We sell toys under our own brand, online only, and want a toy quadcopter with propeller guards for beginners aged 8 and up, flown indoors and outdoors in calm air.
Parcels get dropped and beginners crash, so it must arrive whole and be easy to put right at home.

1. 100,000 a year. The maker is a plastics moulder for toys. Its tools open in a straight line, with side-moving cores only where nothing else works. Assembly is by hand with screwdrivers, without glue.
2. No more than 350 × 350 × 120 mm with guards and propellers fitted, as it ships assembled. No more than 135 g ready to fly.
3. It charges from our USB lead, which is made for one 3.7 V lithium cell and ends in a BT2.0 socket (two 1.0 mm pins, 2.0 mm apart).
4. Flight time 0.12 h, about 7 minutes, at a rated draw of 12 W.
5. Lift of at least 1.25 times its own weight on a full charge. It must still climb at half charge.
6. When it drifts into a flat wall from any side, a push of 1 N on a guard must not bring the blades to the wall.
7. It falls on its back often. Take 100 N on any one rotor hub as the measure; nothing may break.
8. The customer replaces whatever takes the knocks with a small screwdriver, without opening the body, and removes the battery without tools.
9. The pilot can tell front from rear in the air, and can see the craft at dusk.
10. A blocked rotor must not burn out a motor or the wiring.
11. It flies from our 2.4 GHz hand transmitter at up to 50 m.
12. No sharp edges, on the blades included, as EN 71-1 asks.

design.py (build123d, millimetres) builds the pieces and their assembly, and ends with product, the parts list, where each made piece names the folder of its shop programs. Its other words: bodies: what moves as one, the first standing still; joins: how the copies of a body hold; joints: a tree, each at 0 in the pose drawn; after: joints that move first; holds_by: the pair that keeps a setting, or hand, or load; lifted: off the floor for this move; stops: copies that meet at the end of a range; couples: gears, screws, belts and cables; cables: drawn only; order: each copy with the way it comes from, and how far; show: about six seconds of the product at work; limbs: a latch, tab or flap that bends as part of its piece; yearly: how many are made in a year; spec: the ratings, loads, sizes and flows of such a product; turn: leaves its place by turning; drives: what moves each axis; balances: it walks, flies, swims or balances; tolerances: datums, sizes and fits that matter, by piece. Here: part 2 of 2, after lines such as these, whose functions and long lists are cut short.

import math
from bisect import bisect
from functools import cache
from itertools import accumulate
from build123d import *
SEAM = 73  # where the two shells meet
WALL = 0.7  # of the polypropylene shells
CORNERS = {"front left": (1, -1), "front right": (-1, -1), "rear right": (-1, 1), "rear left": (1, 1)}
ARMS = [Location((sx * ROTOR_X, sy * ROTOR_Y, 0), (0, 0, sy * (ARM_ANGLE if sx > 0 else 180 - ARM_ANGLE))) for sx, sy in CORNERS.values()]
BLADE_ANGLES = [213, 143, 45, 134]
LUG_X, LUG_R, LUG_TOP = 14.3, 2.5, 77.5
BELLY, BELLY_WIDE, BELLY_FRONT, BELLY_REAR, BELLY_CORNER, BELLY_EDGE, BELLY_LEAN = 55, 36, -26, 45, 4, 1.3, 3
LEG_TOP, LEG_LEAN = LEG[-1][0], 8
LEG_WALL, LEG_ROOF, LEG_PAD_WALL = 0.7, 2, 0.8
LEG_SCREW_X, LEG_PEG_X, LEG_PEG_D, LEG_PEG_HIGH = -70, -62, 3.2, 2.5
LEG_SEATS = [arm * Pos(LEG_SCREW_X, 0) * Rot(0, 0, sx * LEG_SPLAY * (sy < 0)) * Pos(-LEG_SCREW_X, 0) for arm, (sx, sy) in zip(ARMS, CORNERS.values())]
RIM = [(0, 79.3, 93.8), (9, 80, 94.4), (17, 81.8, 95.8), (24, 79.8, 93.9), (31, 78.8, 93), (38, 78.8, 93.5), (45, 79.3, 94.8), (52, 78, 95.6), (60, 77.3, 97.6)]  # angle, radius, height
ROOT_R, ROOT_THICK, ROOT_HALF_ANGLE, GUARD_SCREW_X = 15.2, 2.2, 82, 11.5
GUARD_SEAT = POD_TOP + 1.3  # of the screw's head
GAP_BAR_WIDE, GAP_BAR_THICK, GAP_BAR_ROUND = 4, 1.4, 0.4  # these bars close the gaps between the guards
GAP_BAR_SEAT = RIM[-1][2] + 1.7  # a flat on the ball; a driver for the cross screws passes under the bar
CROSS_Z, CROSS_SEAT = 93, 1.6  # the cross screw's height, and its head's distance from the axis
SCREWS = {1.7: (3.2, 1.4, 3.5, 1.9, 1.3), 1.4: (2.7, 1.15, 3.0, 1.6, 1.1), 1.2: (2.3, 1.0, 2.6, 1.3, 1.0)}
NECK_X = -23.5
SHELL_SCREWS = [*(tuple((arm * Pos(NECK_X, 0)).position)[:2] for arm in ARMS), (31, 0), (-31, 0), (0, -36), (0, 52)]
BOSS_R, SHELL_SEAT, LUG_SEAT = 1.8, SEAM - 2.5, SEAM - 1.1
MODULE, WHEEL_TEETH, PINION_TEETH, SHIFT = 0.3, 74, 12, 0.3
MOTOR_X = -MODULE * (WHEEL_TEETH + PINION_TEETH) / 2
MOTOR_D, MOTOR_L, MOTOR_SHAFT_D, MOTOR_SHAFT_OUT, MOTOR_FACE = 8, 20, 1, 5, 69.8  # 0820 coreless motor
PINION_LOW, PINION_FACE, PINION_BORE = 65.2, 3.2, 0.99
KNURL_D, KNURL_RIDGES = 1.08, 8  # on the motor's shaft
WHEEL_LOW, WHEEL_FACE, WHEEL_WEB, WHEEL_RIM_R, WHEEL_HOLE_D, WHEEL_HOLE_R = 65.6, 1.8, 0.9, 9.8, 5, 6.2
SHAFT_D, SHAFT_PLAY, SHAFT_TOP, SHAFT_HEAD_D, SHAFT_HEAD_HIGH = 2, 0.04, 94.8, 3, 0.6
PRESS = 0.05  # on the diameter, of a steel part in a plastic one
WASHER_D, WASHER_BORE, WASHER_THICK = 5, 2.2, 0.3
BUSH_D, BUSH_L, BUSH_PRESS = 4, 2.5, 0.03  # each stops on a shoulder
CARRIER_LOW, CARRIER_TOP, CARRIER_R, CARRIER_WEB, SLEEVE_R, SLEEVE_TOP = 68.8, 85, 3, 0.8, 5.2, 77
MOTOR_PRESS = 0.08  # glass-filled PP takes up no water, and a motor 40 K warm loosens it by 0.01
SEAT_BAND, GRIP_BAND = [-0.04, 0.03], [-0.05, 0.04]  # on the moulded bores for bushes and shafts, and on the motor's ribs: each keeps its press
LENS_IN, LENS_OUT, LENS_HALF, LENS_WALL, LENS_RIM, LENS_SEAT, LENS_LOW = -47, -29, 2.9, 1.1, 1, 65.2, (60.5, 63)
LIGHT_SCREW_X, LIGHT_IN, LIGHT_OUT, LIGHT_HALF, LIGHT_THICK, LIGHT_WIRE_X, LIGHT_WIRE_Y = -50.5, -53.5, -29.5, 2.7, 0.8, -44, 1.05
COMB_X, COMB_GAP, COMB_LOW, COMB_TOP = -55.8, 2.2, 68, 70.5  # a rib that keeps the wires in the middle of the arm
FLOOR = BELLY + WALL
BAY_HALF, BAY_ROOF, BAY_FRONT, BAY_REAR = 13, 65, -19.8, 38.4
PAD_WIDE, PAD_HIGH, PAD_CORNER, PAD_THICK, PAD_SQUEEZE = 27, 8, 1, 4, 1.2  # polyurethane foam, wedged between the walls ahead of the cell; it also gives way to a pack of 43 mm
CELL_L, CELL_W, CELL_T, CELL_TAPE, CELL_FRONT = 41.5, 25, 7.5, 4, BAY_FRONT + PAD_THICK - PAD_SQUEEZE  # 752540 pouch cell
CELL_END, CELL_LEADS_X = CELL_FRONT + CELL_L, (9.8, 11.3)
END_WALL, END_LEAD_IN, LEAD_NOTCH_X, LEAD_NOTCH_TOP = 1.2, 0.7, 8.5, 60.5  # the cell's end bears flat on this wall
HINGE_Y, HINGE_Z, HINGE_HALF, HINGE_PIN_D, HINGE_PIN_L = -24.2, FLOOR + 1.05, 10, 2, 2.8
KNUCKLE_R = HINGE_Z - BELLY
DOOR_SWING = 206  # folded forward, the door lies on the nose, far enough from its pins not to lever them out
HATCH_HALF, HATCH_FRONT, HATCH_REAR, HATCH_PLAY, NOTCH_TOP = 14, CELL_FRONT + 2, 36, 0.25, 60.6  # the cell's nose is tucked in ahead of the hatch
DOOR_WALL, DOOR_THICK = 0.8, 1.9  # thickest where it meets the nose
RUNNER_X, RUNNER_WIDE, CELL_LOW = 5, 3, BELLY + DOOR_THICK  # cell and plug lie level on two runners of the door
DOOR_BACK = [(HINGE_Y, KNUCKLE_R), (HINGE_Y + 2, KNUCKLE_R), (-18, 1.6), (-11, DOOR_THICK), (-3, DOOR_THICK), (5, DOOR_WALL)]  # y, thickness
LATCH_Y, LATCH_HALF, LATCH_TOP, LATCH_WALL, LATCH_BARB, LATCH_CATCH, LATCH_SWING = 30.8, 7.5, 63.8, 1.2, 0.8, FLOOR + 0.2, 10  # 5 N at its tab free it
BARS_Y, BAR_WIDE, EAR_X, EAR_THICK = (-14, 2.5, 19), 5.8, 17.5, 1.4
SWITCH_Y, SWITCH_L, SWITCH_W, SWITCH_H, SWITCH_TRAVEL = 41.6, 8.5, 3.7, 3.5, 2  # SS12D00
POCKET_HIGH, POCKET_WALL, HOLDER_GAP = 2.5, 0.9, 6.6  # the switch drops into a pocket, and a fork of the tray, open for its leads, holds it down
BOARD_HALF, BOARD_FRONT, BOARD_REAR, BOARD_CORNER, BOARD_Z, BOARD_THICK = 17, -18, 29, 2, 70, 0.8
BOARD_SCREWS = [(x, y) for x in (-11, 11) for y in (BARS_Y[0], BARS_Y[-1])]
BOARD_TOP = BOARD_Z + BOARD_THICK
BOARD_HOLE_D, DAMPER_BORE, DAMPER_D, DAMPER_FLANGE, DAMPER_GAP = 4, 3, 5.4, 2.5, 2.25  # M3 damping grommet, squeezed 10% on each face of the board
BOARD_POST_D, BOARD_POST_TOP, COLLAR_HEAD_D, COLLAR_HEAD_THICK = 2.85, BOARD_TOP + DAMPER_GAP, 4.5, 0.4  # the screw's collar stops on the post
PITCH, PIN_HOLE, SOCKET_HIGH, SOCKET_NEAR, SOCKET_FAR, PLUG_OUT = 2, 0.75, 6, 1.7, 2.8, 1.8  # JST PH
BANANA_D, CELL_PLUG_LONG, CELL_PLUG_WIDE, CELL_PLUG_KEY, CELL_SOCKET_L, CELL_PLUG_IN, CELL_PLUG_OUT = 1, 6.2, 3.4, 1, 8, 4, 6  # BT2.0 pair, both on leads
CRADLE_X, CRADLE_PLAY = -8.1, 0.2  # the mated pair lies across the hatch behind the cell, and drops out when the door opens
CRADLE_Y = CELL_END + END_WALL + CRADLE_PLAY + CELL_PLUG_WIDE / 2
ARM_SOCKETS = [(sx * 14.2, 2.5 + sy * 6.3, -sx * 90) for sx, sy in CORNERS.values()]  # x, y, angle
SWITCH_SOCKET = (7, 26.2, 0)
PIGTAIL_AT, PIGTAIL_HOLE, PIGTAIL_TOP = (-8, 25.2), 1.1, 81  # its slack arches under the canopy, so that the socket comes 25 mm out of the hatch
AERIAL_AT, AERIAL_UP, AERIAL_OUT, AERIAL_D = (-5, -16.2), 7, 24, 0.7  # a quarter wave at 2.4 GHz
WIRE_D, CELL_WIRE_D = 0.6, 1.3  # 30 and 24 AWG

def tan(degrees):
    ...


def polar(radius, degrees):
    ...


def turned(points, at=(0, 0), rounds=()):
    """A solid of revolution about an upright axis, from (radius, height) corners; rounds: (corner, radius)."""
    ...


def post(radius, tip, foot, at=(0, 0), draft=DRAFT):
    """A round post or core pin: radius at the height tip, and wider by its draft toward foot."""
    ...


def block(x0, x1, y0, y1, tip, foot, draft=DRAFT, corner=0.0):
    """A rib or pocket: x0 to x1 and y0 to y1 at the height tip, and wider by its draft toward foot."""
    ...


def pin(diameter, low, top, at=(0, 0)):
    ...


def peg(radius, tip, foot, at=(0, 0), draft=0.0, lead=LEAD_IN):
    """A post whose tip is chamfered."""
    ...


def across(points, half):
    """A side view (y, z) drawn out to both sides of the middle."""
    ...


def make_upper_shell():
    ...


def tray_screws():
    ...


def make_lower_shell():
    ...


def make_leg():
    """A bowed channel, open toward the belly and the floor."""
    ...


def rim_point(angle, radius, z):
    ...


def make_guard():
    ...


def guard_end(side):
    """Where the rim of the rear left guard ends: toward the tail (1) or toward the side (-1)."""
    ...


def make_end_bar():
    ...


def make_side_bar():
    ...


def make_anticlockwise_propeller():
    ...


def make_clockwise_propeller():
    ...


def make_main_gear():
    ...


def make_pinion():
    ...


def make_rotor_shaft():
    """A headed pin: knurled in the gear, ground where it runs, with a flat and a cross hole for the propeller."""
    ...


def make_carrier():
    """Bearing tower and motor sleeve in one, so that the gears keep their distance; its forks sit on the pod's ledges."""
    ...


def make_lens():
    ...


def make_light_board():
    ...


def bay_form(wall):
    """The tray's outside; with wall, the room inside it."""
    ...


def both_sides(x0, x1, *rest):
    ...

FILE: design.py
def tray_gaps():
    """Open from below: under the ears, over the door's neck and edges, round its pins, and over the switch's pocket."""
    reach, play, pocket = EAR_X + BAR_WIDE, HINGE_PIN_D / 2 + 0.1, SWITCH_L / 2 + POCKET_WALL + 0.5
    return [*both_sides(BAY_HALF + WALL + 0.3, reach, BARS_Y[1] - BAR_WIDE / 2, BARS_Y[1] + BAR_WIDE / 2, BAY_ROOF, FLOOR - 1),
            block(-HINGE_HALF - HATCH_PLAY, HINGE_HALF + HATCH_PLAY, BAY_FRONT - 2, BAY_FRONT + 1, HINGE_Z + 0.3, FLOOR - 1),
            block(-HATCH_HALF, HATCH_HALF, HATCH_FRONT, HATCH_REAR, BELLY + DOOR_WALL, FLOOR - 1),
            block(-reach, reach, HINGE_Y - 3, HINGE_Y + play, HINGE_Z + play, FLOOR - 1),
            block(-pocket, pocket, BAY_REAR - 1, BELLY_REAR, FLOOR + SWITCH_H, FLOOR - 1)]


def end_wall():
    """Behind the cell: its foot leads the cell in, and a notch open to the hatch lets the leads through."""
    low, rear = CELL_LOW + 0.3, CELL_END + END_WALL
    wall = across([(CELL_END - 0.05, BAY_ROOF + 0.4), (CELL_END + 0.02, low + 2 * END_LEAD_IN), (CELL_END + END_LEAD_IN, low), (rear - 0.05, low), (rear + 0.05, BAY_ROOF + 0.4)], BAY_HALF + 0.4)
    return wall - block(LEAD_NOTCH_X, BAY_HALF + 1, CELL_END - 1, rear + 1, LEAD_NOTCH_TOP, FLOOR)


def cradle():
    """A hood behind the end wall for the mated battery plug; the leads leave it at both ends."""
    lip, top, low, half = CRADLE_Y + CELL_PLUG_WIDE / 2 + CRADLE_PLAY, BAY_ROOF + WALL, CELL_LOW + CELL_PLUG_LONG / 2, CELL_PLUG_OUT
    side = [(CELL_END + 0.5, BAY_ROOF), (lip, BAY_ROOF), (lip + 0.05, low + 0.6), (lip + 0.4, low), (lip + WALL, low), (lip + WALL + 0.1, top), (CELL_END + 0.5, top)]
    return across(side, half + 1) & block(-half, half, CELL_END, HATCH_REAR, low - 0.1, top + 0.1)


def switch_holder():
    """A fork on the tray's rear wall, with a gusset on each prong."""
    low, half, end = FLOOR + SWITCH_H, SWITCH_L / 2 + POCKET_WALL, SWITCH_Y + SWITCH_W / 2
    fork = block(-half, half, BAY_REAR + 0.4, end, low + 1, low) - block(-HOLDER_GAP / 2, HOLDER_GAP / 2, SWITCH_Y - 0.9, end + 1, low - 0.1, low + 1.1)
    gusset = across([(BAY_REAR + 0.4, low + 0.5), (end - 0.5, low + 0.5), (end - 0.5, low + 1.2), (BAY_REAR + 0.4, BAY_ROOF - 1)], half)
    return [fork, *(gusset & rib for rib in both_sides(SWITCH_L / 2 - 0.3, SWITCH_L / 2 + 0.4, BAY_REAR, end, BAY_ROOF, low))]


def make_battery_tray():
    """Walls and bars round the cell. It carries the board, and holds the door's pins and the switch down."""
    top, edge = BAY_ROOF + WALL, BAY_HALF - 1.2
    windows = [block(-edge, edge, a + BAR_WIDE / 2, b - BAR_WIDE / 2, BAY_ROOF - 0.1, top + 0.1) for a, b in zip(BARS_Y, BARS_Y[1:])]
    well = block(-BAY_HALF - 0.01, BAY_HALF + 0.01, CELL_END + END_WALL + 0.1, BAY_REAR + 0.01, BAY_ROOF - 0.1, top + 0.1, 0)  # open above, for the slack of the leads
    with BuildPart() as tray:
        add(bay_form(0))
        add(both_sides(HINGE_HALF + 0.5, HINGE_HALF + HINGE_PIN_L + 0.4, HINGE_Y - 0.7, BAY_FRONT - 0.4, HINGE_Z + 2, FLOOR))  # caps over the door's pins
        add(both_sides(BAY_HALF + 0.4, BAY_HALF + 2 * WALL, BARS_Y[1] - BAR_WIDE / 2 - WALL, BARS_Y[1] + BAR_WIDE / 2 + WALL, top, FLOOR))  # piers under the ears
        add(bay_form(WALL), mode=Mode.SUBTRACT)
        add([*windows, well], mode=Mode.SUBTRACT)
        add(tray_gaps(), mode=Mode.SUBTRACT)
        add([end_wall(), cradle(), *switch_holder()])
        with BuildSketch(Plane.XY.offset(BAY_ROOF)):
            with Locations(*[(side * (EAR_X - 1.6), BARS_Y[1]) for side in (1, -1)]):
                SlotCenterToCenter(3.2, BAR_WIDE - 0.2)
            with Locations(*tray_screws()):
                Circle(SCREWS[1.7][3] / 2, mode=Mode.SUBTRACT)
        extrude(amount=EAR_THICK)
        add([post(DAMPER_D / 2, BOARD_Z - DAMPER_GAP, top - 0.3, at).fuse(peg(BOARD_POST_D / 2, BOARD_POST_TOP, top, at, 0.6)) for at in BOARD_SCREWS])
        add([pin(SCREWS[1.4][4], top + 0.5, BOARD_POST_TOP, at) for at in BOARD_SCREWS], mode=Mode.SUBTRACT)
    return tray.part


def latch_profile(inside):
    """The side view of the door's spring latch (y, z): its outline, or the gap between its legs."""
    y, rear, tab = LATCH_Y, HATCH_REAR - HATCH_PLAY, BELLY - 1.5
    if inside:
        return [(y + LATCH_WALL - 0.2, tab - 1), (rear - LATCH_WALL + 0.1, tab - 1), (y + 3.85 - LATCH_WALL, LATCH_TOP - LATCH_WALL), (y + LATCH_WALL + 0.1, LATCH_TOP - LATCH_WALL)]
    return [(y, BELLY), (y + 2, BELLY), (y + 2, tab), (rear, tab), (rear, LATCH_CATCH), (HATCH_REAR + LATCH_BARB, LATCH_CATCH), (HATCH_REAR + LATCH_BARB, LATCH_CATCH + 0.5),
            (rear - 0.55, LATCH_CATCH + 3.4), (y + 3.8, LATCH_TOP), (y + 0.3, LATCH_TOP)]


def latch_block(less=0.0):
    return block(less - LATCH_HALF, LATCH_HALF - less, LATCH_Y - 2, HATCH_REAR + 2, LATCH_TOP + 0.5, BELLY - 4)


def make_battery_door():
    half, front, rear, notch = HATCH_HALF - HATCH_PLAY, HATCH_FRONT + HATCH_PLAY, HATCH_REAR - HATCH_PLAY, LATCH_HALF + 1.3
    back = across([(HINGE_Y, BELLY), (DOOR_BACK[-1][0], BELLY), *((y, BELLY + thick) for y, thick in DOOR_BACK[::-1])], HINGE_HALF)
    with BuildPart() as door:
        with BuildSketch(Plane.XY.offset(BELLY)) as plan:
            right = [(HINGE_HALF, HINGE_Y), (HINGE_HALF, front), (half, front), (half, rear), (notch, rear), (notch, LATCH_Y + 0.4)]
            Polygon(*right, *[(-x, y) for x, y in right[::-1]], align=None)
        extrude(amount=DOOR_WALL)
        add(back & Solid.extrude(plan.sketch.face(), (0, 0, 2 * DOOR_THICK)))
        with BuildSketch(Plane.YZ.offset(-HINGE_HALF)):  # the front edge is rounded about the hinge
            with Locations((HINGE_Y, HINGE_Z)):
                Circle(KNUCKLE_R)
                Rectangle(4, 4, align=(Align.MAX, Align.MAX), mode=Mode.INTERSECT)
        extrude(amount=2 * HINGE_HALF)
        for side in (1, -1):
            with Locations(Location((side * (HINGE_HALF - 1), HINGE_Y, HINGE_Z), (0, 90, 0))):
                Cylinder(KNUCKLE_R, 2)
            with Locations(Location((side * (HINGE_HALF + HINGE_PIN_L / 2), HINGE_Y, HINGE_Z), (0, 90, 0))):
                Cylinder(HINGE_PIN_D / 2, HINGE_PIN_L)
        add((across(latch_profile(False), 2 * LATCH_HALF) - across(latch_profile(True), 3 * LATCH_HALF)) & latch_block())
        add(both_sides(RUNNER_X - RUNNER_WIDE / 2, RUNNER_X + RUNNER_WIDE / 2, DOOR_BACK[-2][0] - 1, CRADLE_Y + CELL_PLUG_WIDE / 2, CELL_LOW, BELLY + DOOR_WALL / 2, 20))
    return door.part


def make_cell_pad():
    with BuildPart() as pad:
        with BuildSketch():
            RectangleRounded(PAD_WIDE, PAD_HIGH, PAD_CORNER)
        extrude(amount=PAD_THICK)
    return pad.part


# ---------------------------------------------------------------- flight board
def pins_of(count):
    return [(k - (count - 1) / 2) * PITCH for k in range(count)]


def socket_places():
    """Each socket's pin count, and its seat on the bare board."""
    on_top = lambda x, y, angle: Location((x, y, BOARD_THICK), (0, 0, angle))
    return [*((4, on_top(*place)) for place in ARM_SOCKETS), (2, on_top(*SWITCH_SOCKET))]


def make_flight_board():
    with BuildPart() as board:
        with BuildSketch():
            with Locations((0, (BOARD_FRONT + BOARD_REAR) / 2)):
                RectangleRounded(2 * BOARD_HALF, BOARD_REAR - BOARD_FRONT, BOARD_CORNER)
            with Locations(*BOARD_SCREWS):
                Circle(BOARD_HOLE_D / 2, mode=Mode.SUBTRACT)
            with Locations(AERIAL_AT, *[tuple((seat * Pos(x, 0)).position)[:2] for count, seat in socket_places() for x in pins_of(count)]):
                Circle(PIN_HOLE / 2, mode=Mode.SUBTRACT)
            with Locations(*[(PIGTAIL_AT[0] + x, PIGTAIL_AT[1]) for x in pins_of(2)]):
                Circle(PIGTAIL_HOLE / 2, mode=Mode.SUBTRACT)
        extrude(amount=BOARD_THICK)
    return board.part


# ---------------------------------------------------------------- bought parts
UP = (Align.CENTER, Align.CENTER, Align.MIN)
SOCKET_MID = (SOCKET_NEAR - SOCKET_FAR) / 2


def make_socket(count):
    """JST PH header; the slot in its wall keys the plug."""
    long, wide = (count + 1) * PITCH - 0.1, SOCKET_NEAR + SOCKET_FAR
    with BuildPart() as socket:
        with Locations((0, SOCKET_MID, 0)):
            Box(long, wide, SOCKET_HIGH, align=UP)
        with Locations((0, SOCKET_MID, 1.2)):
            Box(long - 1.2, wide - 1.2, SOCKET_HIGH, align=UP, mode=Mode.SUBTRACT)
        with Locations((0, SOCKET_NEAR - 0.5, 2)):
            Box(1.2, 1.2, SOCKET_HIGH, align=UP, mode=Mode.SUBTRACT)
        with Locations(*[(x, 0, -3) for x in pins_of(count)]):
            Cylinder(PIN_HOLE / 2 - 0.04, 3, align=UP)
    return socket.part


def make_plug(count):
    long, wide = (count + 1) * PITCH - 0.1, SOCKET_NEAR + SOCKET_FAR
    with BuildPart() as plug:
        with Locations((0, SOCKET_MID, 1.2)):
            Box(long - 1.2, wide - 1.2 + PRESS, SOCKET_HIGH - 1.2, align=UP)
        with Locations((0, SOCKET_MID, SOCKET_HIGH)):
            Box(long, wide - 0.6, PLUG_OUT, align=UP)
        with Locations((0, SOCKET_NEAR - 0.5, 2.4)):
            Box(1, 0.8, SOCKET_HIGH - 2.4, align=UP)
    return plug.part


def keyed_bar(less, low, top):
    """The section of the battery plug: two of its corners are cut off, so that it goes in one way only."""
    with BuildSketch(Plane.XY.offset(low)) as outline:
        Rectangle(CELL_PLUG_LONG - 2 * less, CELL_PLUG_WIDE - 2 * less)
        chamfer(outline.vertices().group_by(Axis.Y)[0], CELL_PLUG_KEY - 0.6 * less)
    return Solid.extrude(outline.sketch.face(), (0, 0, top - low))


def make_battery_socket():
    """BT2.0 socket for a lead: two banana pins in a shroud. The wires enter at z = 0."""
    floor = CELL_SOCKET_L - CELL_PLUG_IN
    with BuildPart() as socket:
        add(keyed_bar(0, 0, CELL_SOCKET_L))
        add(keyed_bar(0.5, floor, CELL_SOCKET_L), mode=Mode.SUBTRACT)
        add([pin(BANANA_D, floor, CELL_SOCKET_L - 0.5, (x, 0)) for x in pins_of(2)])
    return socket.part


def make_battery_plug():
    nose = CELL_SOCKET_L - CELL_PLUG_IN
    with BuildPart() as plug:
        add([keyed_bar(0.55, nose, CELL_SOCKET_L), keyed_bar(0, CELL_SOCKET_L, CELL_SOCKET_L + CELL_PLUG_OUT)])
        add([pin(BANANA_D - PRESS, nose, CELL_SOCKET_L, (x, 0)) for x in pins_of(2)], mode=Mode.SUBTRACT)
    return plug.part


def make_screw(size, length):
    """Pan head self-tapping screw with a cross recess."""
    head, high = SCREWS[size][:2]
    with BuildPart() as screw:
        add(turned([(0, -length), (0.1 * size, -length), (size / 2, 0.8 * size - length), (size / 2, 0), (head / 2, 0), (head / 2, high), (0, high)], rounds=[(5, 0.45 * high)]))
        with Locations((0, 0, 0.4 * high)):
            with PolarLocations(0, 2, angular_range=180):
                Box(0.55 * head, 0.12 * head, high, align=UP, mode=Mode.SUBTRACT)
    return screw.part


def make_collar_screw(size, length):
    """The same screw with a washer formed under its head (PWA)."""
    with BuildPart() as screw:
        Cylinder(COLLAR_HEAD_D / 2, COLLAR_HEAD_THICK, align=UP)
        add(make_screw(size, length))
    return screw.part


def make_motor_can():
    with BuildPart() as can:
        with Locations((0, 0, -MOTOR_L)):
            Cylinder(MOTOR_D / 2, MOTOR_L, align=UP)
        fillet(can.edges().group_by(Axis.Z)[-1], 0.4)
        Cylinder(1.5, 1)  # the nose of the front bearing
        with Locations((0, 0, -MOTOR_L)):
            Cylinder(MOTOR_D / 2 - 0.5, 0.8, mode=Mode.SUBTRACT)  # the brush cap lies inside the rim
        with Locations((0, 0, 0.5)):
            Hole(MOTOR_SHAFT_D / 2 + 0.03, MOTOR_L - 1.5)
    return can.part


def make_motor_shaft():
    with BuildPart() as shaft:
        with Locations((0, 0, 3 - MOTOR_L)):
            Cylinder(MOTOR_SHAFT_D / 2, MOTOR_SHAFT_OUT + MOTOR_L - 3, align=UP)
        chamfer(shaft.edges().group_by(Axis.Z)[-1], 0.1)
        with BuildSketch(Plane.XY.offset(MOTOR_FACE - PINION_LOW - PINION_FACE + 0.3)):  # a straight knurl bites into the pinion
            with PolarLocations(KNURL_D / 2 - 0.1, KNURL_RIDGES):
                RegularPolygon(0.1, 3)
        extrude(amount=PINION_FACE - 0.6)
    return shaft.part


def make_bush():
    with BuildPart() as bush:
        Cylinder(BUSH_D / 2, BUSH_L, align=UP)
        Hole(SHAFT_D / 2)
        chamfer(bush.edges().filter_by(GeomType.CIRCLE), 0.15)
    return bush.part


def make_washer():
    """M2 washer."""
    with BuildPart() as washer:
        Cylinder(WASHER_D / 2, WASHER_THICK, align=UP)
        Hole(WASHER_BORE / 2)
    return washer.part


def make_damper():
    """Grommet, at its free height; the board lies in its groove, from z = 0 up."""
    low, top, bore, neck, flange = -DAMPER_FLANGE, BOARD_THICK + DAMPER_FLANGE, DAMPER_BORE / 2, BOARD_HOLE_D / 2, DAMPER_D / 2
    with BuildPart() as grommet:
        add(turned([(bore, low), (flange, low), (flange, 0), (neck, 0), (neck, BOARD_THICK), (flange, BOARD_THICK), (flange, top), (bore, top)], rounds=[(1, 0.6), (6, 0.6)]))
    return grommet.part


def make_cell():
    """Pouch cell, with its protection board under tape at +y."""
    with BuildPart() as cell:
        Box(CELL_W, CELL_L - CELL_TAPE, CELL_T, align=(Align.CENTER, Align.MIN, Align.MIN))
        fillet(cell.edges().filter_by(Axis.Y), 1.8)
        fillet(cell.faces().sort_by(Axis.Y)[0].edges(), 0.8)
        with Locations((0, CELL_L - CELL_TAPE / 2, CELL_T / 2)):
            Box(CELL_W - 0.6, CELL_TAPE, CELL_T - 2.5)
        fillet(cell.faces().sort_by(Axis.Y)[-1].edges(), 0.5)
    return cell.part


def make_aerial():
    with BuildPart() as aerial:
        with BuildLine():
            FilletPolyline((0, 0, -BOARD_THICK - 0.5), (0, 0, AERIAL_UP), (0, -AERIAL_OUT, AERIAL_UP), radius=4)
        with BuildSketch(Plane.XY.offset(-BOARD_THICK - 0.5)):
            Circle(AERIAL_D / 2)
        sweep()
    return aerial.part


def make_switch_body():
    with BuildPart() as switch:
        Box(SWITCH_L, SWITCH_W, SWITCH_H, align=UP)
        with Locations((0, 0, SWITCH_H)):
            Box(2.2 + SWITCH_TRAVEL, 1.7, 2, mode=Mode.SUBTRACT)
        with Locations(*[(x, 0, -1.2) for x in (-2.5, 0, 2.5)]):
            Box(0.6, 0.4, 4)
    return switch.part


def make_switch_lever():
    with BuildPart() as lever:
        with Locations((-SWITCH_TRAVEL / 2, 0, SWITCH_H - 0.95)):
            Box(2, 1.5, 2.95, align=UP)
    return lever.part


# ---------------------------------------------------------------- the assembly
FLIP = Rot(180, 0, 0)
ROTORS = [Location(arm.position, (0, 0, angle)) for arm, angle in zip(ARMS, BLADE_ANGLES)]
MOTORS = [arm * Pos(MOTOR_X, 0, MOTOR_FACE) * FLIP for arm in ARMS]
BOARD = Pos(0, 0, BOARD_Z)
SOCKETS = [BOARD * seat for _, seat in socket_places()]
CRADLE = Location((CRADLE_X, CRADLE_Y, CELL_LOW + CELL_PLUG_LONG / 2), (0, 90, 0))
SWITCH = Pos(0, SWITCH_Y, FLOOR + SWITCH_H) * FLIP
LIGHT_TOP = LENS_SEAT + LENS_WALL + LIGHT_THICK
END_BARS = [Pos(0, side * guard_end(1).Y, GAP_BAR_SEAT) for side in (-1, 1)]
SIDE_BARS = [Location((side * guard_end(-1).X, 0, GAP_BAR_SEAT), (0, 0, 90)) for side in (1, -1)]
BAR_SCREWS = [arm * Pos(*rim_point(side * RIM[-1][0], RIM[-1][1], GAP_BAR_SEAT + GAP_BAR_THICK)) for arm in ARMS for side in (1, -1)]

if __name__ == "__main__":
    guard, leg, carrier, lens, light_board = make_guard(), make_leg(), make_carrier(), make_lens(), make_light_board()
    clockwise, anticlockwise = make_clockwise_propeller(), make_anticlockwise_propeller()
    end_bar, side_bar = make_end_bar(), make_side_bar()
    gear, pinion, shaft, bush, washer, damper = make_main_gear(), make_pinion(), make_rotor_shaft(), make_bush(), make_washer(), make_damper()
    can, motor_shaft, arm_socket, arm_plug = make_motor_can(), make_motor_shaft(), make_socket(4), make_plug(4)
    long_screw, short_screw, pod_screw, light_screw, cross_screw = make_screw(1.7, 6), make_screw(1.7, 5), make_screw(1.4, 4), make_screw(1.4, 5), make_screw(1.2, 5)
    board_screw = make_collar_screw(1.4, 5)
    assembly = Compound(children=[
        Location() * make_lower_shell(),  # Lower shell-1
        Location() * make_upper_shell(),  # Upper shell-1
        Location() * make_battery_tray(),  # Battery tray-1
        Location() * make_battery_door(),  # Battery door-1
        *[arm * guard for arm in ARMS],  # Guard
        *[place * end_bar for place in END_BARS],  # End bar
        *[place * side_bar for place in SIDE_BARS],  # Side bar
        *[seat * leg for seat in LEG_SEATS],  # Leg
        ROTORS[0] * clockwise,  # Front clockwise propeller-1
        ROTORS[1] * anticlockwise,  # Front anticlockwise propeller-1
        ROTORS[2] * clockwise,  # Rear clockwise propeller-1
        ROTORS[3] * anticlockwise,  # Rear anticlockwise propeller-1
        *[rotor * shaft for rotor in ROTORS],  # Rotor shaft
        *[arm * gear for arm in ARMS],  # Main gear
        *[arm * Pos(0, 0, CARRIER_LOW - WASHER_THICK) * washer for arm in ARMS],  # Thrust washer
        *[arm * carrier for arm in ARMS],  # Carrier
        *[arm * Pos(0, 0, z) * bush for z in (CARRIER_LOW, CARRIER_TOP - BUSH_L) for arm in ARMS],  # Bush
        *[motor * can for motor in MOTORS[::2]],  # Motor can
        *[motor * motor_shaft for motor in MOTORS[::2]],  # Motor shaft
        *[motor * can for motor in MOTORS[1::2]],  # Anticlockwise motor can
        *[motor * motor_shaft for motor in MOTORS[1::2]],  # Anticlockwise motor shaft
        *[arm * Location((MOTOR_X, 0, 0), (0, 0, 180 / PINION_TEETH)) * pinion for arm in ARMS],  # Pinion
        *[arm * lens for arm in ARMS],  # Lens
        *[arm * Pos(0, 0, LIGHT_TOP) * FLIP * light_board for arm in ARMS],  # Light board
        BOARD * make_flight_board(),  # Flight board-1
        *[Pos(*at, BOARD_Z) * damper for at in BOARD_SCREWS],  # Board damper
        *[seat * arm_socket for seat in SOCKETS[:4]],  # Arm socket
        *[seat * arm_plug for seat in SOCKETS[:4]],  # Arm plug
        SOCKETS[4] * make_socket(2),  # Switch socket-1
        SOCKETS[4] * make_plug(2),  # Switch plug-1
        CRADLE * make_battery_socket(),  # Battery socket-1
        CRADLE * make_battery_plug(),  # Battery plug-1
        Pos(*AERIAL_AT, BOARD_TOP) * make_aerial(),  # Aerial-1
        Pos(0, CELL_FRONT, CELL_LOW) * make_cell(),  # Battery-1
        Location((0, BAY_FRONT - 0.1, BAY_ROOF - PAD_HIGH / 2), (-90, 0, 0)) * make_cell_pad(),  # Cell pad-1
        SWITCH * make_switch_body(),  # Power switch-1
        SWITCH * make_switch_lever(),  # Switch lever-1
        *[Pos(*at, SHELL_SEAT) * FLIP * short_screw for at in SHELL_SCREWS],  # Shell screw
        *[arm * Pos(LUG_X, 0, LUG_SEAT) * FLIP * pod_screw for arm in ARMS],  # Pod screw
        *[arm * Pos(LEG_SCREW_X, 0, LEG_TOP - LEG_ROOF) * FLIP * long_screw for arm in ARMS],  # Leg screw
        *[arm * Pos(GUARD_SCREW_X, 0, GUARD_SEAT) * short_screw for arm in ARMS],  # Guard screw
        *[place * pod_screw for place in BAR_SCREWS],  # Bar screw
        *[arm * Pos(LIGHT_SCREW_X, 0, LIGHT_TOP) * light_screw for arm in ARMS],  # Light screw
        *[Pos(*at, BAY_ROOF + EAR_THICK) * short_screw for at in tray_screws()],  # Tray screw
        *[Pos(*at, BOARD_POST_TOP) * board_screw for at in BOARD_SCREWS],  # Board screw
        *[rotor * Location((CROSS_SEAT, 0, CROSS_Z), (0, 90, 0)) * cross_screw for rotor in ROTORS],  # Propeller screw
    ])


# ---------------------------------------------------------------- wiring
def spot(place, *point):
    return (place * Pos(*point)).position


def wire(diameter, colour, corners):
    """A lead along straight runs, with bends of three diameters at the corners."""
    corners = [Vector(c) for c in corners]
    ways = [(b - a).normalized() for a, b in zip(corners, corners[1:])]
    through = [(corners[0], ways[0])]
    for corner, before, after in zip(corners[1:], ways, ways[1:]):
        back = max(3.05 * diameter * tan(before.get_angle(after) / 2), 0.8)
        through += [(p, way) for p, way in ((corner - before * back, before), (corner + after * back, after)) if (p - through[-1][0]).length > 0.3]
    if (corners[-1] - through[-1][0]).length < 0.3:
        through.pop()
    through.append((corners[-1], ways[-1]))
    return {"d": diameter, "finish": f"{colour} plastic", "through": [["frame", [round(v, 2) for v in p], [round(v, 3) for v in way]] for p, way in through]}


def plug_end(socket, x, rise, y=SOCKET_MID):
    return [spot(socket, x, y, SOCKET_HIGH + PLUG_OUT + z) for z in (rise, 0)]


def arm_wires(k):
    """Motor plus, light plus, light minus and motor minus of one arm, each from its load to the arm's plug."""
    arm, (sx, sy) = ARMS[k], list(CORNERS.values())[k]
    rear, comb = MOTOR_FACE + MOTOR_L, COMB_LOW + 2
    colours = ("red", "yellow", "black", "blue") if k % 2 == 0 else ("white", "yellow", "black", "black")
    wires = []
    for x, colour in zip(pins_of(4), colours):
        lane, side = -x / PITCH, -math.copysign(1, x)
        if abs(x) > PITCH:
            run = [(MOTOR_X + 0.4, 1.4, rear - 0.4), (MOTOR_X + 0.4, 1.4, rear + 1.85), (MOTOR_X - 3.65, 2.1, rear + 1.85), (MOTOR_X - 5.35, 2.5, SEAM + 2), (NECK_X + 2, 3.6, SEAM + 2), (NECK_X - 4, 3.6, SEAM + 1), (LIGHT_WIRE_X, 2.2, comb)]
        else:
            run = [(LIGHT_WIRE_X, LIGHT_WIRE_Y, LIGHT_TOP), (LIGHT_WIRE_X, LIGHT_WIRE_Y, comb)]
        run = [(u, side * v, z) for u, v, z in run] + [(COMB_X + 2, lane, comb), (COMB_X - 5, lane, comb), (-79, lane, SEAM + 5)]
        wires.append(wire(WIRE_D, colour, [spot(arm, *p) for p in run] + plug_end(SOCKETS[k], x, 3.5)))
    return wires


def supply_wires():
    """The cell's leads curl once beside the latch; the pigtail rises on its other side and arches over to the board."""
    bend, length = 3.05 * CELL_WIRE_D, CELL_SOCKET_L + CELL_PLUG_OUT
    low = CELL_LOW + (CELL_PLUG_LONG - PITCH) / 2
    top, leads = low + PITCH + 2 * bend, []
    for colour, pin_x, cell_x, board_x in zip(("red", "black"), pins_of(2), CELL_LEADS_X, pins_of(2)):
        plug, socket, wider = spot(CRADLE, pin_x, 0, length), spot(CRADLE, pin_x, 0, 0), pin_x + PITCH / 2
        right, left, rear, hole = plug.X + bend + wider, socket.X - bend, CRADLE_Y + 2 * bend, PIGTAIL_AT[0] + board_x
        leads.append(wire(CELL_WIRE_D, colour, [(cell_x, CELL_END, low), (cell_x, rear, low), (right, rear, top), (right, CRADLE_Y, top), (right, CRADLE_Y, plug.Z), plug]))
        leads.append(wire(CELL_WIRE_D, colour, [socket, (left, CRADLE_Y, socket.Z), (left, rear + wider, socket.Z), (hole, rear + wider, PIGTAIL_TOP), (hole, PIGTAIL_AT[1], PIGTAIL_TOP), (hole, PIGTAIL_AT[1], BOARD_TOP)]))
    top = BOARD_TOP + SOCKET_HIGH + PLUG_OUT + 2.5
    switch = [wire(WIRE_D, "red", [spot(SWITCH, x, 0, -3.2), (x, SWITCH_Y - 2, top), *plug_end(SOCKETS[4], pin_x, 2.5)]) for x, pin_x in ((0, -PITCH / 2), (2.5, PITCH / 2))]
    return leads + switch


# ---------------------------------------------------------------- the product
def copies(name, numbers):
    return [f"{name}-{n}" for n in numbers]


def put(names, way, travel):
    return {"put": names, "from": way, "travel": travel}


def made(folder, material, finish):
    return {"folder": folder, "material": material, "finish": finish}


def bought(name, material, finish, grams):
    return {"bought": name, "material": material, "finish": finish, "grams": grams}


ABOVE, BELOW, FOUR = [0, 0, 1], [0, 0, -1], (1, 2, 3, 4)
WHITE, ORANGE = "white plastic", "#ff5a14 plastic"
PROPELLERS = ["Front clockwise propeller-1", "Front anticlockwise propeller-1", "Rear clockwise propeller-1", "Rear anticlockwise propeller-1"]
SENSES = [-1, 1, -1, 1]  # 1 is anticlockwise from above; the rotors of a diagonal turn alike
NAMED = list(zip(FOUR, CORNERS, PROPELLERS, SENSES, ARMS))
MOTOR = "coreless motor 8 x 20, knurled shaft 1, 3.7 V, 45000 rpm"
CLOCKWISE_MOTOR, ANTICLOCKWISE_MOTOR = f"{MOTOR}, clockwise, red and blue leads with PH contacts", f"{MOTOR}, anticlockwise, white and black leads with PH contacts"  # as seen on the shaft, from below
CANS, MOTOR_SHAFTS = ({n: f"{'Motor' if sense < 0 else 'Anticlockwise motor'} {part}-{(n + 1) // 2}" for n, sense in zip(FOUR, SENSES)} for part in ("can", "shaft"))
DOOR_OPEN = {"aside": dict.fromkeys(("Battery door-1", "latch"), [0, 0, -45])}
SLIDE_SWITCH = "slide switch SPDT, 8.5 x 3.7, 2 mm travel, lever 2"


def rotors_to(*turns):
    return {f"{corner} rotor": 360 * n for corner, n in zip(CORNERS, turns)}


product = {
    "name": "Toy quadcopter",
    "yearly": 100000,
    "pieces": {
        "Lower shell": made("lower_shell", "PP", WHITE),
        "Upper shell": made("upper_shell", "PP", WHITE),
        "Battery tray": made("battery_tray", "PP", WHITE),
        "Battery door": made("battery_door", "PP", WHITE),
        "Guard": made("guard", "PP", WHITE),
        "End bar": made("end_bar", "PP", WHITE),
        "Side bar": made("side_bar", "PP", WHITE),
        "Leg": made("leg", "PP", WHITE),
        "Front clockwise propeller": made("clockwise_propeller", "PP", ORANGE),
        "Front anticlockwise propeller": made("anticlockwise_propeller", "PP", ORANGE),
        "Rear clockwise propeller": made("clockwise_propeller", "PP", WHITE),
        "Rear anticlockwise propeller": made("anticlockwise_propeller", "PP", WHITE),
        "Rotor shaft": made("rotor_shaft", "stainless steel 304", "steel"),
        "Main gear": made("main_gear", "acetal (POM)", WHITE),
        "Pinion": made("pinion", "PA6", "#e8e0c8 plastic"),

        "Carrier": made("carrier", "PP-GF30", "black plastic"),
        "Cell pad": made("cell_pad", "foam", "black foam"),
        "Lens": made("lens", "PC", "clear"),
        "Light board": made("light_board", "FR4", WHITE),
        "Flight board": made("flight_board", "FR4", "green plastic"),
        "Thrust washer": bought("ptfe washer M2, 2.2 x 5 x 0.3", "ptfe", WHITE, 0.01),
        "Bush": bought("sintered bronze bush 2 x 4 x 2.5", "sintered bronze SINT-A50, oil-soaked", "bronze", 0.15),
        "Motor can": bought(CLOCKWISE_MOTOR, "steel, nickel plated", "nickel", 4.66),
        "Motor shaft": bought(CLOCKWISE_MOTOR, "stainless steel", "steel", 0.18),
        "Anticlockwise motor can": bought(ANTICLOCKWISE_MOTOR, "steel, nickel plated", "nickel", 4.66),
        "Anticlockwise motor shaft": bought(ANTICLOCKWISE_MOTOR, "stainless steel", "steel", 0.18),
        "Board damper": bought("damping grommet M3 x 6 for a 4 mm hole in a 0.8 mm board, soft silicone", "silicone", "black rubber", 0.09),
        "Arm socket": bought("JST PH socket B4B-PH-K, 4 pins, 2 A", "PA66", WHITE, 0.2),
        "Arm plug": bought("JST PH plug PHR-4, 4 pins, 2 A", "PA66", WHITE, 0.15),
        "Switch socket": bought("JST PH socket B2B-PH-K, 2 pins, 2 A", "PA66", WHITE, 0.12),
        "Switch plug": bought("JST PH plug PHR-2, 2 pins, 2 A", "PA66", WHITE, 0.08),
        "Battery socket": bought("BT2.0 battery socket on a 50 mm pigtail, 2 banana pins 1.0, 9 A", "PA66", WHITE, 0.2),
        "Battery plug": bought("BT2.0 battery plug, 2 pins, 9 A", "PA66", WHITE, 0.2),
        "Aerial": bought("wire aerial 2.4 GHz, 31 mm", "tinned copper wire", "tin", 0.1),
        "Battery": bought("lithium polymer pouch cell 752540, 3.7 V, 500 mAh, 25C, with protection board and thermistor", "foil pouch, lithium polymer", "silver foil", 15),
        "Power switch": bought(SLIDE_SWITCH, "zinc steel", "zinc steel", 0.24),
        "Switch lever": bought(SLIDE_SWITCH, "pom", "black plastic", 0.03),
        "Shell screw": {"bought": "TAPPING 1.7x5"},
        "Pod screw": {"bought": "TAPPING 1.4x4"},
        "Leg screw": {"bought": "TAPPING 1.7x6"},
        "Guard screw": {"bought": "TAPPING 1.7x5", "finish": "blackened steel"},
        "Bar screw": {"bought": "TAPPING 1.4x4"},
        "Light screw": {"bought": "TAPPING 1.4x5"},
        "Tray screw": {"bought": "TAPPING 1.7x5"},
        "Board screw": bought("washer-head tapping screw PWA 1.4 x 5", "steel", "zinc steel", 0.12) | {"threads": [{"male": True, "d": 1.4, "pitch": -0.6, "from": [0, 0, 0], "to": [0, 0, -5]}]},
        "Propeller screw": {"bought": "TAPPING 1.2x5"},
    },
    "tolerances": {
        "Carrier": {"features": [*({"at": [0, 0, z], "d": BUSH_D - BUSH_PRESS, "size": SEAT_BAND} for z in (CARRIER_LOW + BUSH_L / 2, CARRIER_TOP - BUSH_L / 2)),
                                 {"at": [MOTOR_X, 0, (MOTOR_FACE + SLEEVE_TOP) / 2], "d": MOTOR_D - MOTOR_PRESS, "size": GRIP_BAND}]},
        "Main gear": {"features": [{"at": [0, 0, WHEEL_LOW + WHEEL_FACE / 2], "d": SHAFT_D - PRESS, "size": SEAT_BAND}]},
        "Pinion": {"features": [{"at": [0, 0, PINION_LOW + PINION_FACE / 2], "d": PINION_BORE, "size": SEAT_BAND}]},
    },
    "bodies": {
        "frame": ["Lower shell-1", "Upper shell-1"],
        **{f"{corner} rotor": [propeller, f"Rotor shaft-{n}", f"Main gear-{n}", f"Propeller screw-{n}"] for n, corner, propeller, _, _ in NAMED},
        **{f"{corner} motor": [MOTOR_SHAFTS[n], f"Pinion-{n}"] for n, corner, *_ in NAMED},
        "door": ["Battery door-1"],
        "switch": ["Switch lever-1"],
    },
    "joins": [
        *([f"Bush-{n + level}", f"Carrier-{n}", "press"] for n in FOUR for level in (0, 4)),
        *([shaft, f"{hub}-{n}", "press"] for n in FOUR for shaft, hub in ((CANS[n], "Carrier"), (MOTOR_SHAFTS[n], "Pinion"), (f"Rotor shaft-{n}", "Main gear"))),
        # The plugs are held by the friction of their contacts and are pulled by hand
        *([f"Arm plug-{n}", f"Arm socket-{n}", "press"] for n in FOUR),
        ["Switch plug-1", "Switch socket-1", "press"],
        ["Battery plug-1", "Battery socket-1", "press"],
        *([name, "Flight board-1", "solder"] for name in [*copies("Arm socket", FOUR), "Switch socket-1", "Aerial-1"]),
    ],
    "joints": [
        *({"name": f"{corner} rotor", "type": "hinge", "on": "frame", "moves": f"{corner} rotor", "at": list(spot(arm, 0, 0, SEAM)), "axis": [0, 0, sense]} for _, corner, _, sense, arm in NAMED),
        *({"name": f"{corner} motor", "type": "hinge", "on": "frame", "moves": f"{corner} motor", "at": list(spot(arm, MOTOR_X, 0, MOTOR_FACE)), "axis": [0, 0, sense]} for _, corner, _, sense, arm in NAMED),
        {"name": "door", "type": "hinge", "on": "frame", "moves": "door", "at": [0, HINGE_Y, HINGE_Z], "axis": [-1, 0, 0], "range": [0, DOOR_SWING],
         "after": {"latch": LATCH_SWING}, "holds_by": ["Battery door-1", "Lower shell-1"], "lifted": True},
        {"name": "switch", "type": "slide", "on": "frame", "moves": "switch", "at": [0, SWITCH_Y, FLOOR], "axis": [1, 0, 0], "range": [0, SWITCH_TRAVEL], "holds_by": ["Switch lever-1", "Power switch-1"]},
    ],
    "limbs": [{"name": "latch", "of": "Battery door-1", "box": [[-LATCH_HALF - 0.8, LATCH_Y + 2.2, BELLY - 2], [LATCH_HALF + 0.8, HATCH_REAR + 2, LATCH_TOP - LATCH_WALL - 0.2]],
               "at": [0, LATCH_Y + 3.2, LATCH_TOP - LATCH_WALL], "axis": [-1, 0, 0], "range": [0, LATCH_SWING]}],
    "stops": [{"joint": "door", "at": 0, "between": ["Battery door-1", "Battery tray-1"]}, {"joint": "door", "at": DOOR_SWING, "between": ["Battery door-1", "Lower shell-1"]}],
    "couples": [{"follows": f"{corner} motor", "drive": f"{corner} rotor", "ratio": -WHEEL_TEETH / PINION_TEETH, "between": [f"Pinion-{n}", f"Main gear-{n}"]} for n, corner, *_ in NAMED],
    # A motor gives 0.77 mN m an ampere, which is 4.3 mN m at the rotor through 74 : 12 at 90%. Hover takes 4,350 rpm, 3.7 mN m and 0.98 A.
    "drives": [{"joint": f"{corner} rotor", "by": [CANS[n], MOTOR_SHAFTS[n]], "rated": 0.004, "peak": 0.0054, "speed": 31200} for n, corner, *_ in NAMED],
    "balances": True,
    # Rails
    #   BAT   3.7 V from the cell, through its 9 A plug and the pigtail J1 (24 AWG): 3.9 A in hover, 5.8 A at full throttle, 8.1 A with all four motors at their limit
    #   VSW   3.7 V from BAT through the power transistor Q5, whose gate the slide switch (J6) pulls down: the switch cuts motors, lights and logic
    #   +2V5  2.5 V from VSW through the regulator U4: 45 mA for the controller U1, the gyro and accelerometer U2 (I2C) and the radio U3 (SPI)
    # Loads
    #   motors 1 to 4: VSW on pin 1 of J2 to J5, pin 4 switched to ground by Q1 to Q4 (pulse width, gate pull-downs, flywheel diodes); 1.4 A each at full throttle, 30 AWG.
    #     A starting or blocked motor would take 4.3 A. Each has a 30 milliohm shunt (R12 to R15) on its own analogue input of U1, read in every pulse:
    #     U1 shortens the pulses to hold 2 A rms, the plug's rating, and after 0.3 s at that limit stops all four until the throttle is closed (0.8 J in the winding)
    #   lights 1 to 4: VSW on pin 2 of J2 to J5, pin 3 switched to ground by Q6; 15 mA each
    #   aerial: on the radio's matching network. There are no brakes, encoders or fans.
    "cables": [*(lead for k in range(4) for lead in arm_wires(k)), *supply_wires()],
    "order": [
        put(["Lower shell-1"], ABOVE, 10),
        put(copies("Lens", FOUR), ABOVE, 20),
        put(copies("Light board", FOUR), ABOVE, 20),
        put(copies("Light screw", FOUR), ABOVE, 20),
        put(["Battery door-1"], [0, *polar(1, 60)], 30) | {"turn": {"at": [0, HINGE_Y, HINGE_Z], "axis": [1, 0, 0], "angle": 10}},
        put(["Power switch-1", "Switch lever-1"], ABOVE, 25),  # with its lead and plug on
        {"group": "tray", "steps": [put(["Battery tray-1"], ABOVE, 10), put(["Cell pad-1"], BELOW, 15), put(["Battery-1"], BELOW, 15)]},  # the pad holds the cell in
        put(["@tray"], ABOVE, 25),
        put(copies("Tray screw", (1, 2)), ABOVE, 20),
        {"group": "board", "steps": [
            put(["Flight board-1"], ABOVE, 10),
            put([*copies("Arm socket", FOUR), "Switch socket-1", "Aerial-1"], ABOVE, 10),
            put(copies("Board damper", FOUR), ABOVE, 10)]},
        put(["@board"], ABOVE, 20),  # its pigtail is dropped through the well
        put(copies("Board screw", FOUR), ABOVE, 20),
        # A drive is carried by the end of its rotor shaft, so that the carrier hangs on the gear; in the pod, the shaft stands on the floor
        *(step for n in FOUR for step in (
            {"group": f"spindle {n}", "steps": [put([f"Rotor shaft-{n}"], ABOVE, 10), put([f"Main gear-{n}"], ABOVE, 40), put([f"Thrust washer-{n}"], ABOVE, 40)]},
            {"group": f"motor {n}", "steps": [put([CANS[n], MOTOR_SHAFTS[n]], ABOVE, 10), put([f"Pinion-{n}"], BELOW, 10)]},
            {"group": f"drive {n}", "steps": [put([f"Carrier-{n}"], ABOVE, 10), put([f"Bush-{n}"], BELOW, 10), put([f"Bush-{n + 4}"], ABOVE, 10), put([f"@spindle {n}"], BELOW, 35), put([f"@motor {n}"], ABOVE, 40)]},
            put([f"@drive {n}"], ABOVE, 25))),
        put([*copies("Arm plug", FOUR), "Switch plug-1"], ABOVE, 15),
        put(["Upper shell-1"], ABOVE, 35),
        put(copies("Shell screw", range(1, len(SHELL_SCREWS) + 1)) + copies("Pod screw", FOUR), BELOW, 30),
        put(copies("Leg", FOUR), BELOW, 10),
        put(copies("Leg screw", FOUR), BELOW, 65),
        put(copies("Guard", FOUR), ABOVE, 30),
        put(copies("Guard screw", FOUR), ABOVE, 30),
        put(PROPELLERS, ABOVE, 25),
        *(put([f"Propeller screw-{n}"], [*polar(1, angle), 0], 12) for n, angle in zip(FOUR, BLADE_ANGLES)),
        put(copies("End bar", (1, 2)) + copies("Side bar", (1, 2)), ABOVE, 30),
        put(copies("Bar screw", range(1, len(BAR_SCREWS) + 1)), ABOVE, 30),
        # With the door open, the plug is mated outside the hatch and tucked into its cradle. For charging, the cell tilts out rear first
        {"group": "plug", "steps": [put(["Battery socket-1"], BELOW, 10), put(["Battery plug-1"], [1, 0, 0], 10)]},
        put(["@plug"], BELOW, 20) | DOOR_OPEN,
    ],
    "show": [
        {"move": {"switch": SWITCH_TRAVEL}, "light": True, "seconds": 0.5},
        {"move": rotors_to(1, 1, 1, 1), "seconds": 1, "steady": True},
        {"move": rotors_to(5, 5, 5, 5), "seconds": 1.5, "steady": True},
        {"move": rotors_to(7, 7, 8, 8), "seconds": 1, "steady": True},
        {"move": rotors_to(10, 9, 11, 10), "seconds": 1, "steady": True},
        {"move": rotors_to(12, 11, 13, 12), "seconds": 1.5},
    ],
    "spec": {"grams": 123, "volts": 3.7, "watts": 12, "run_hours": 0.12},
}
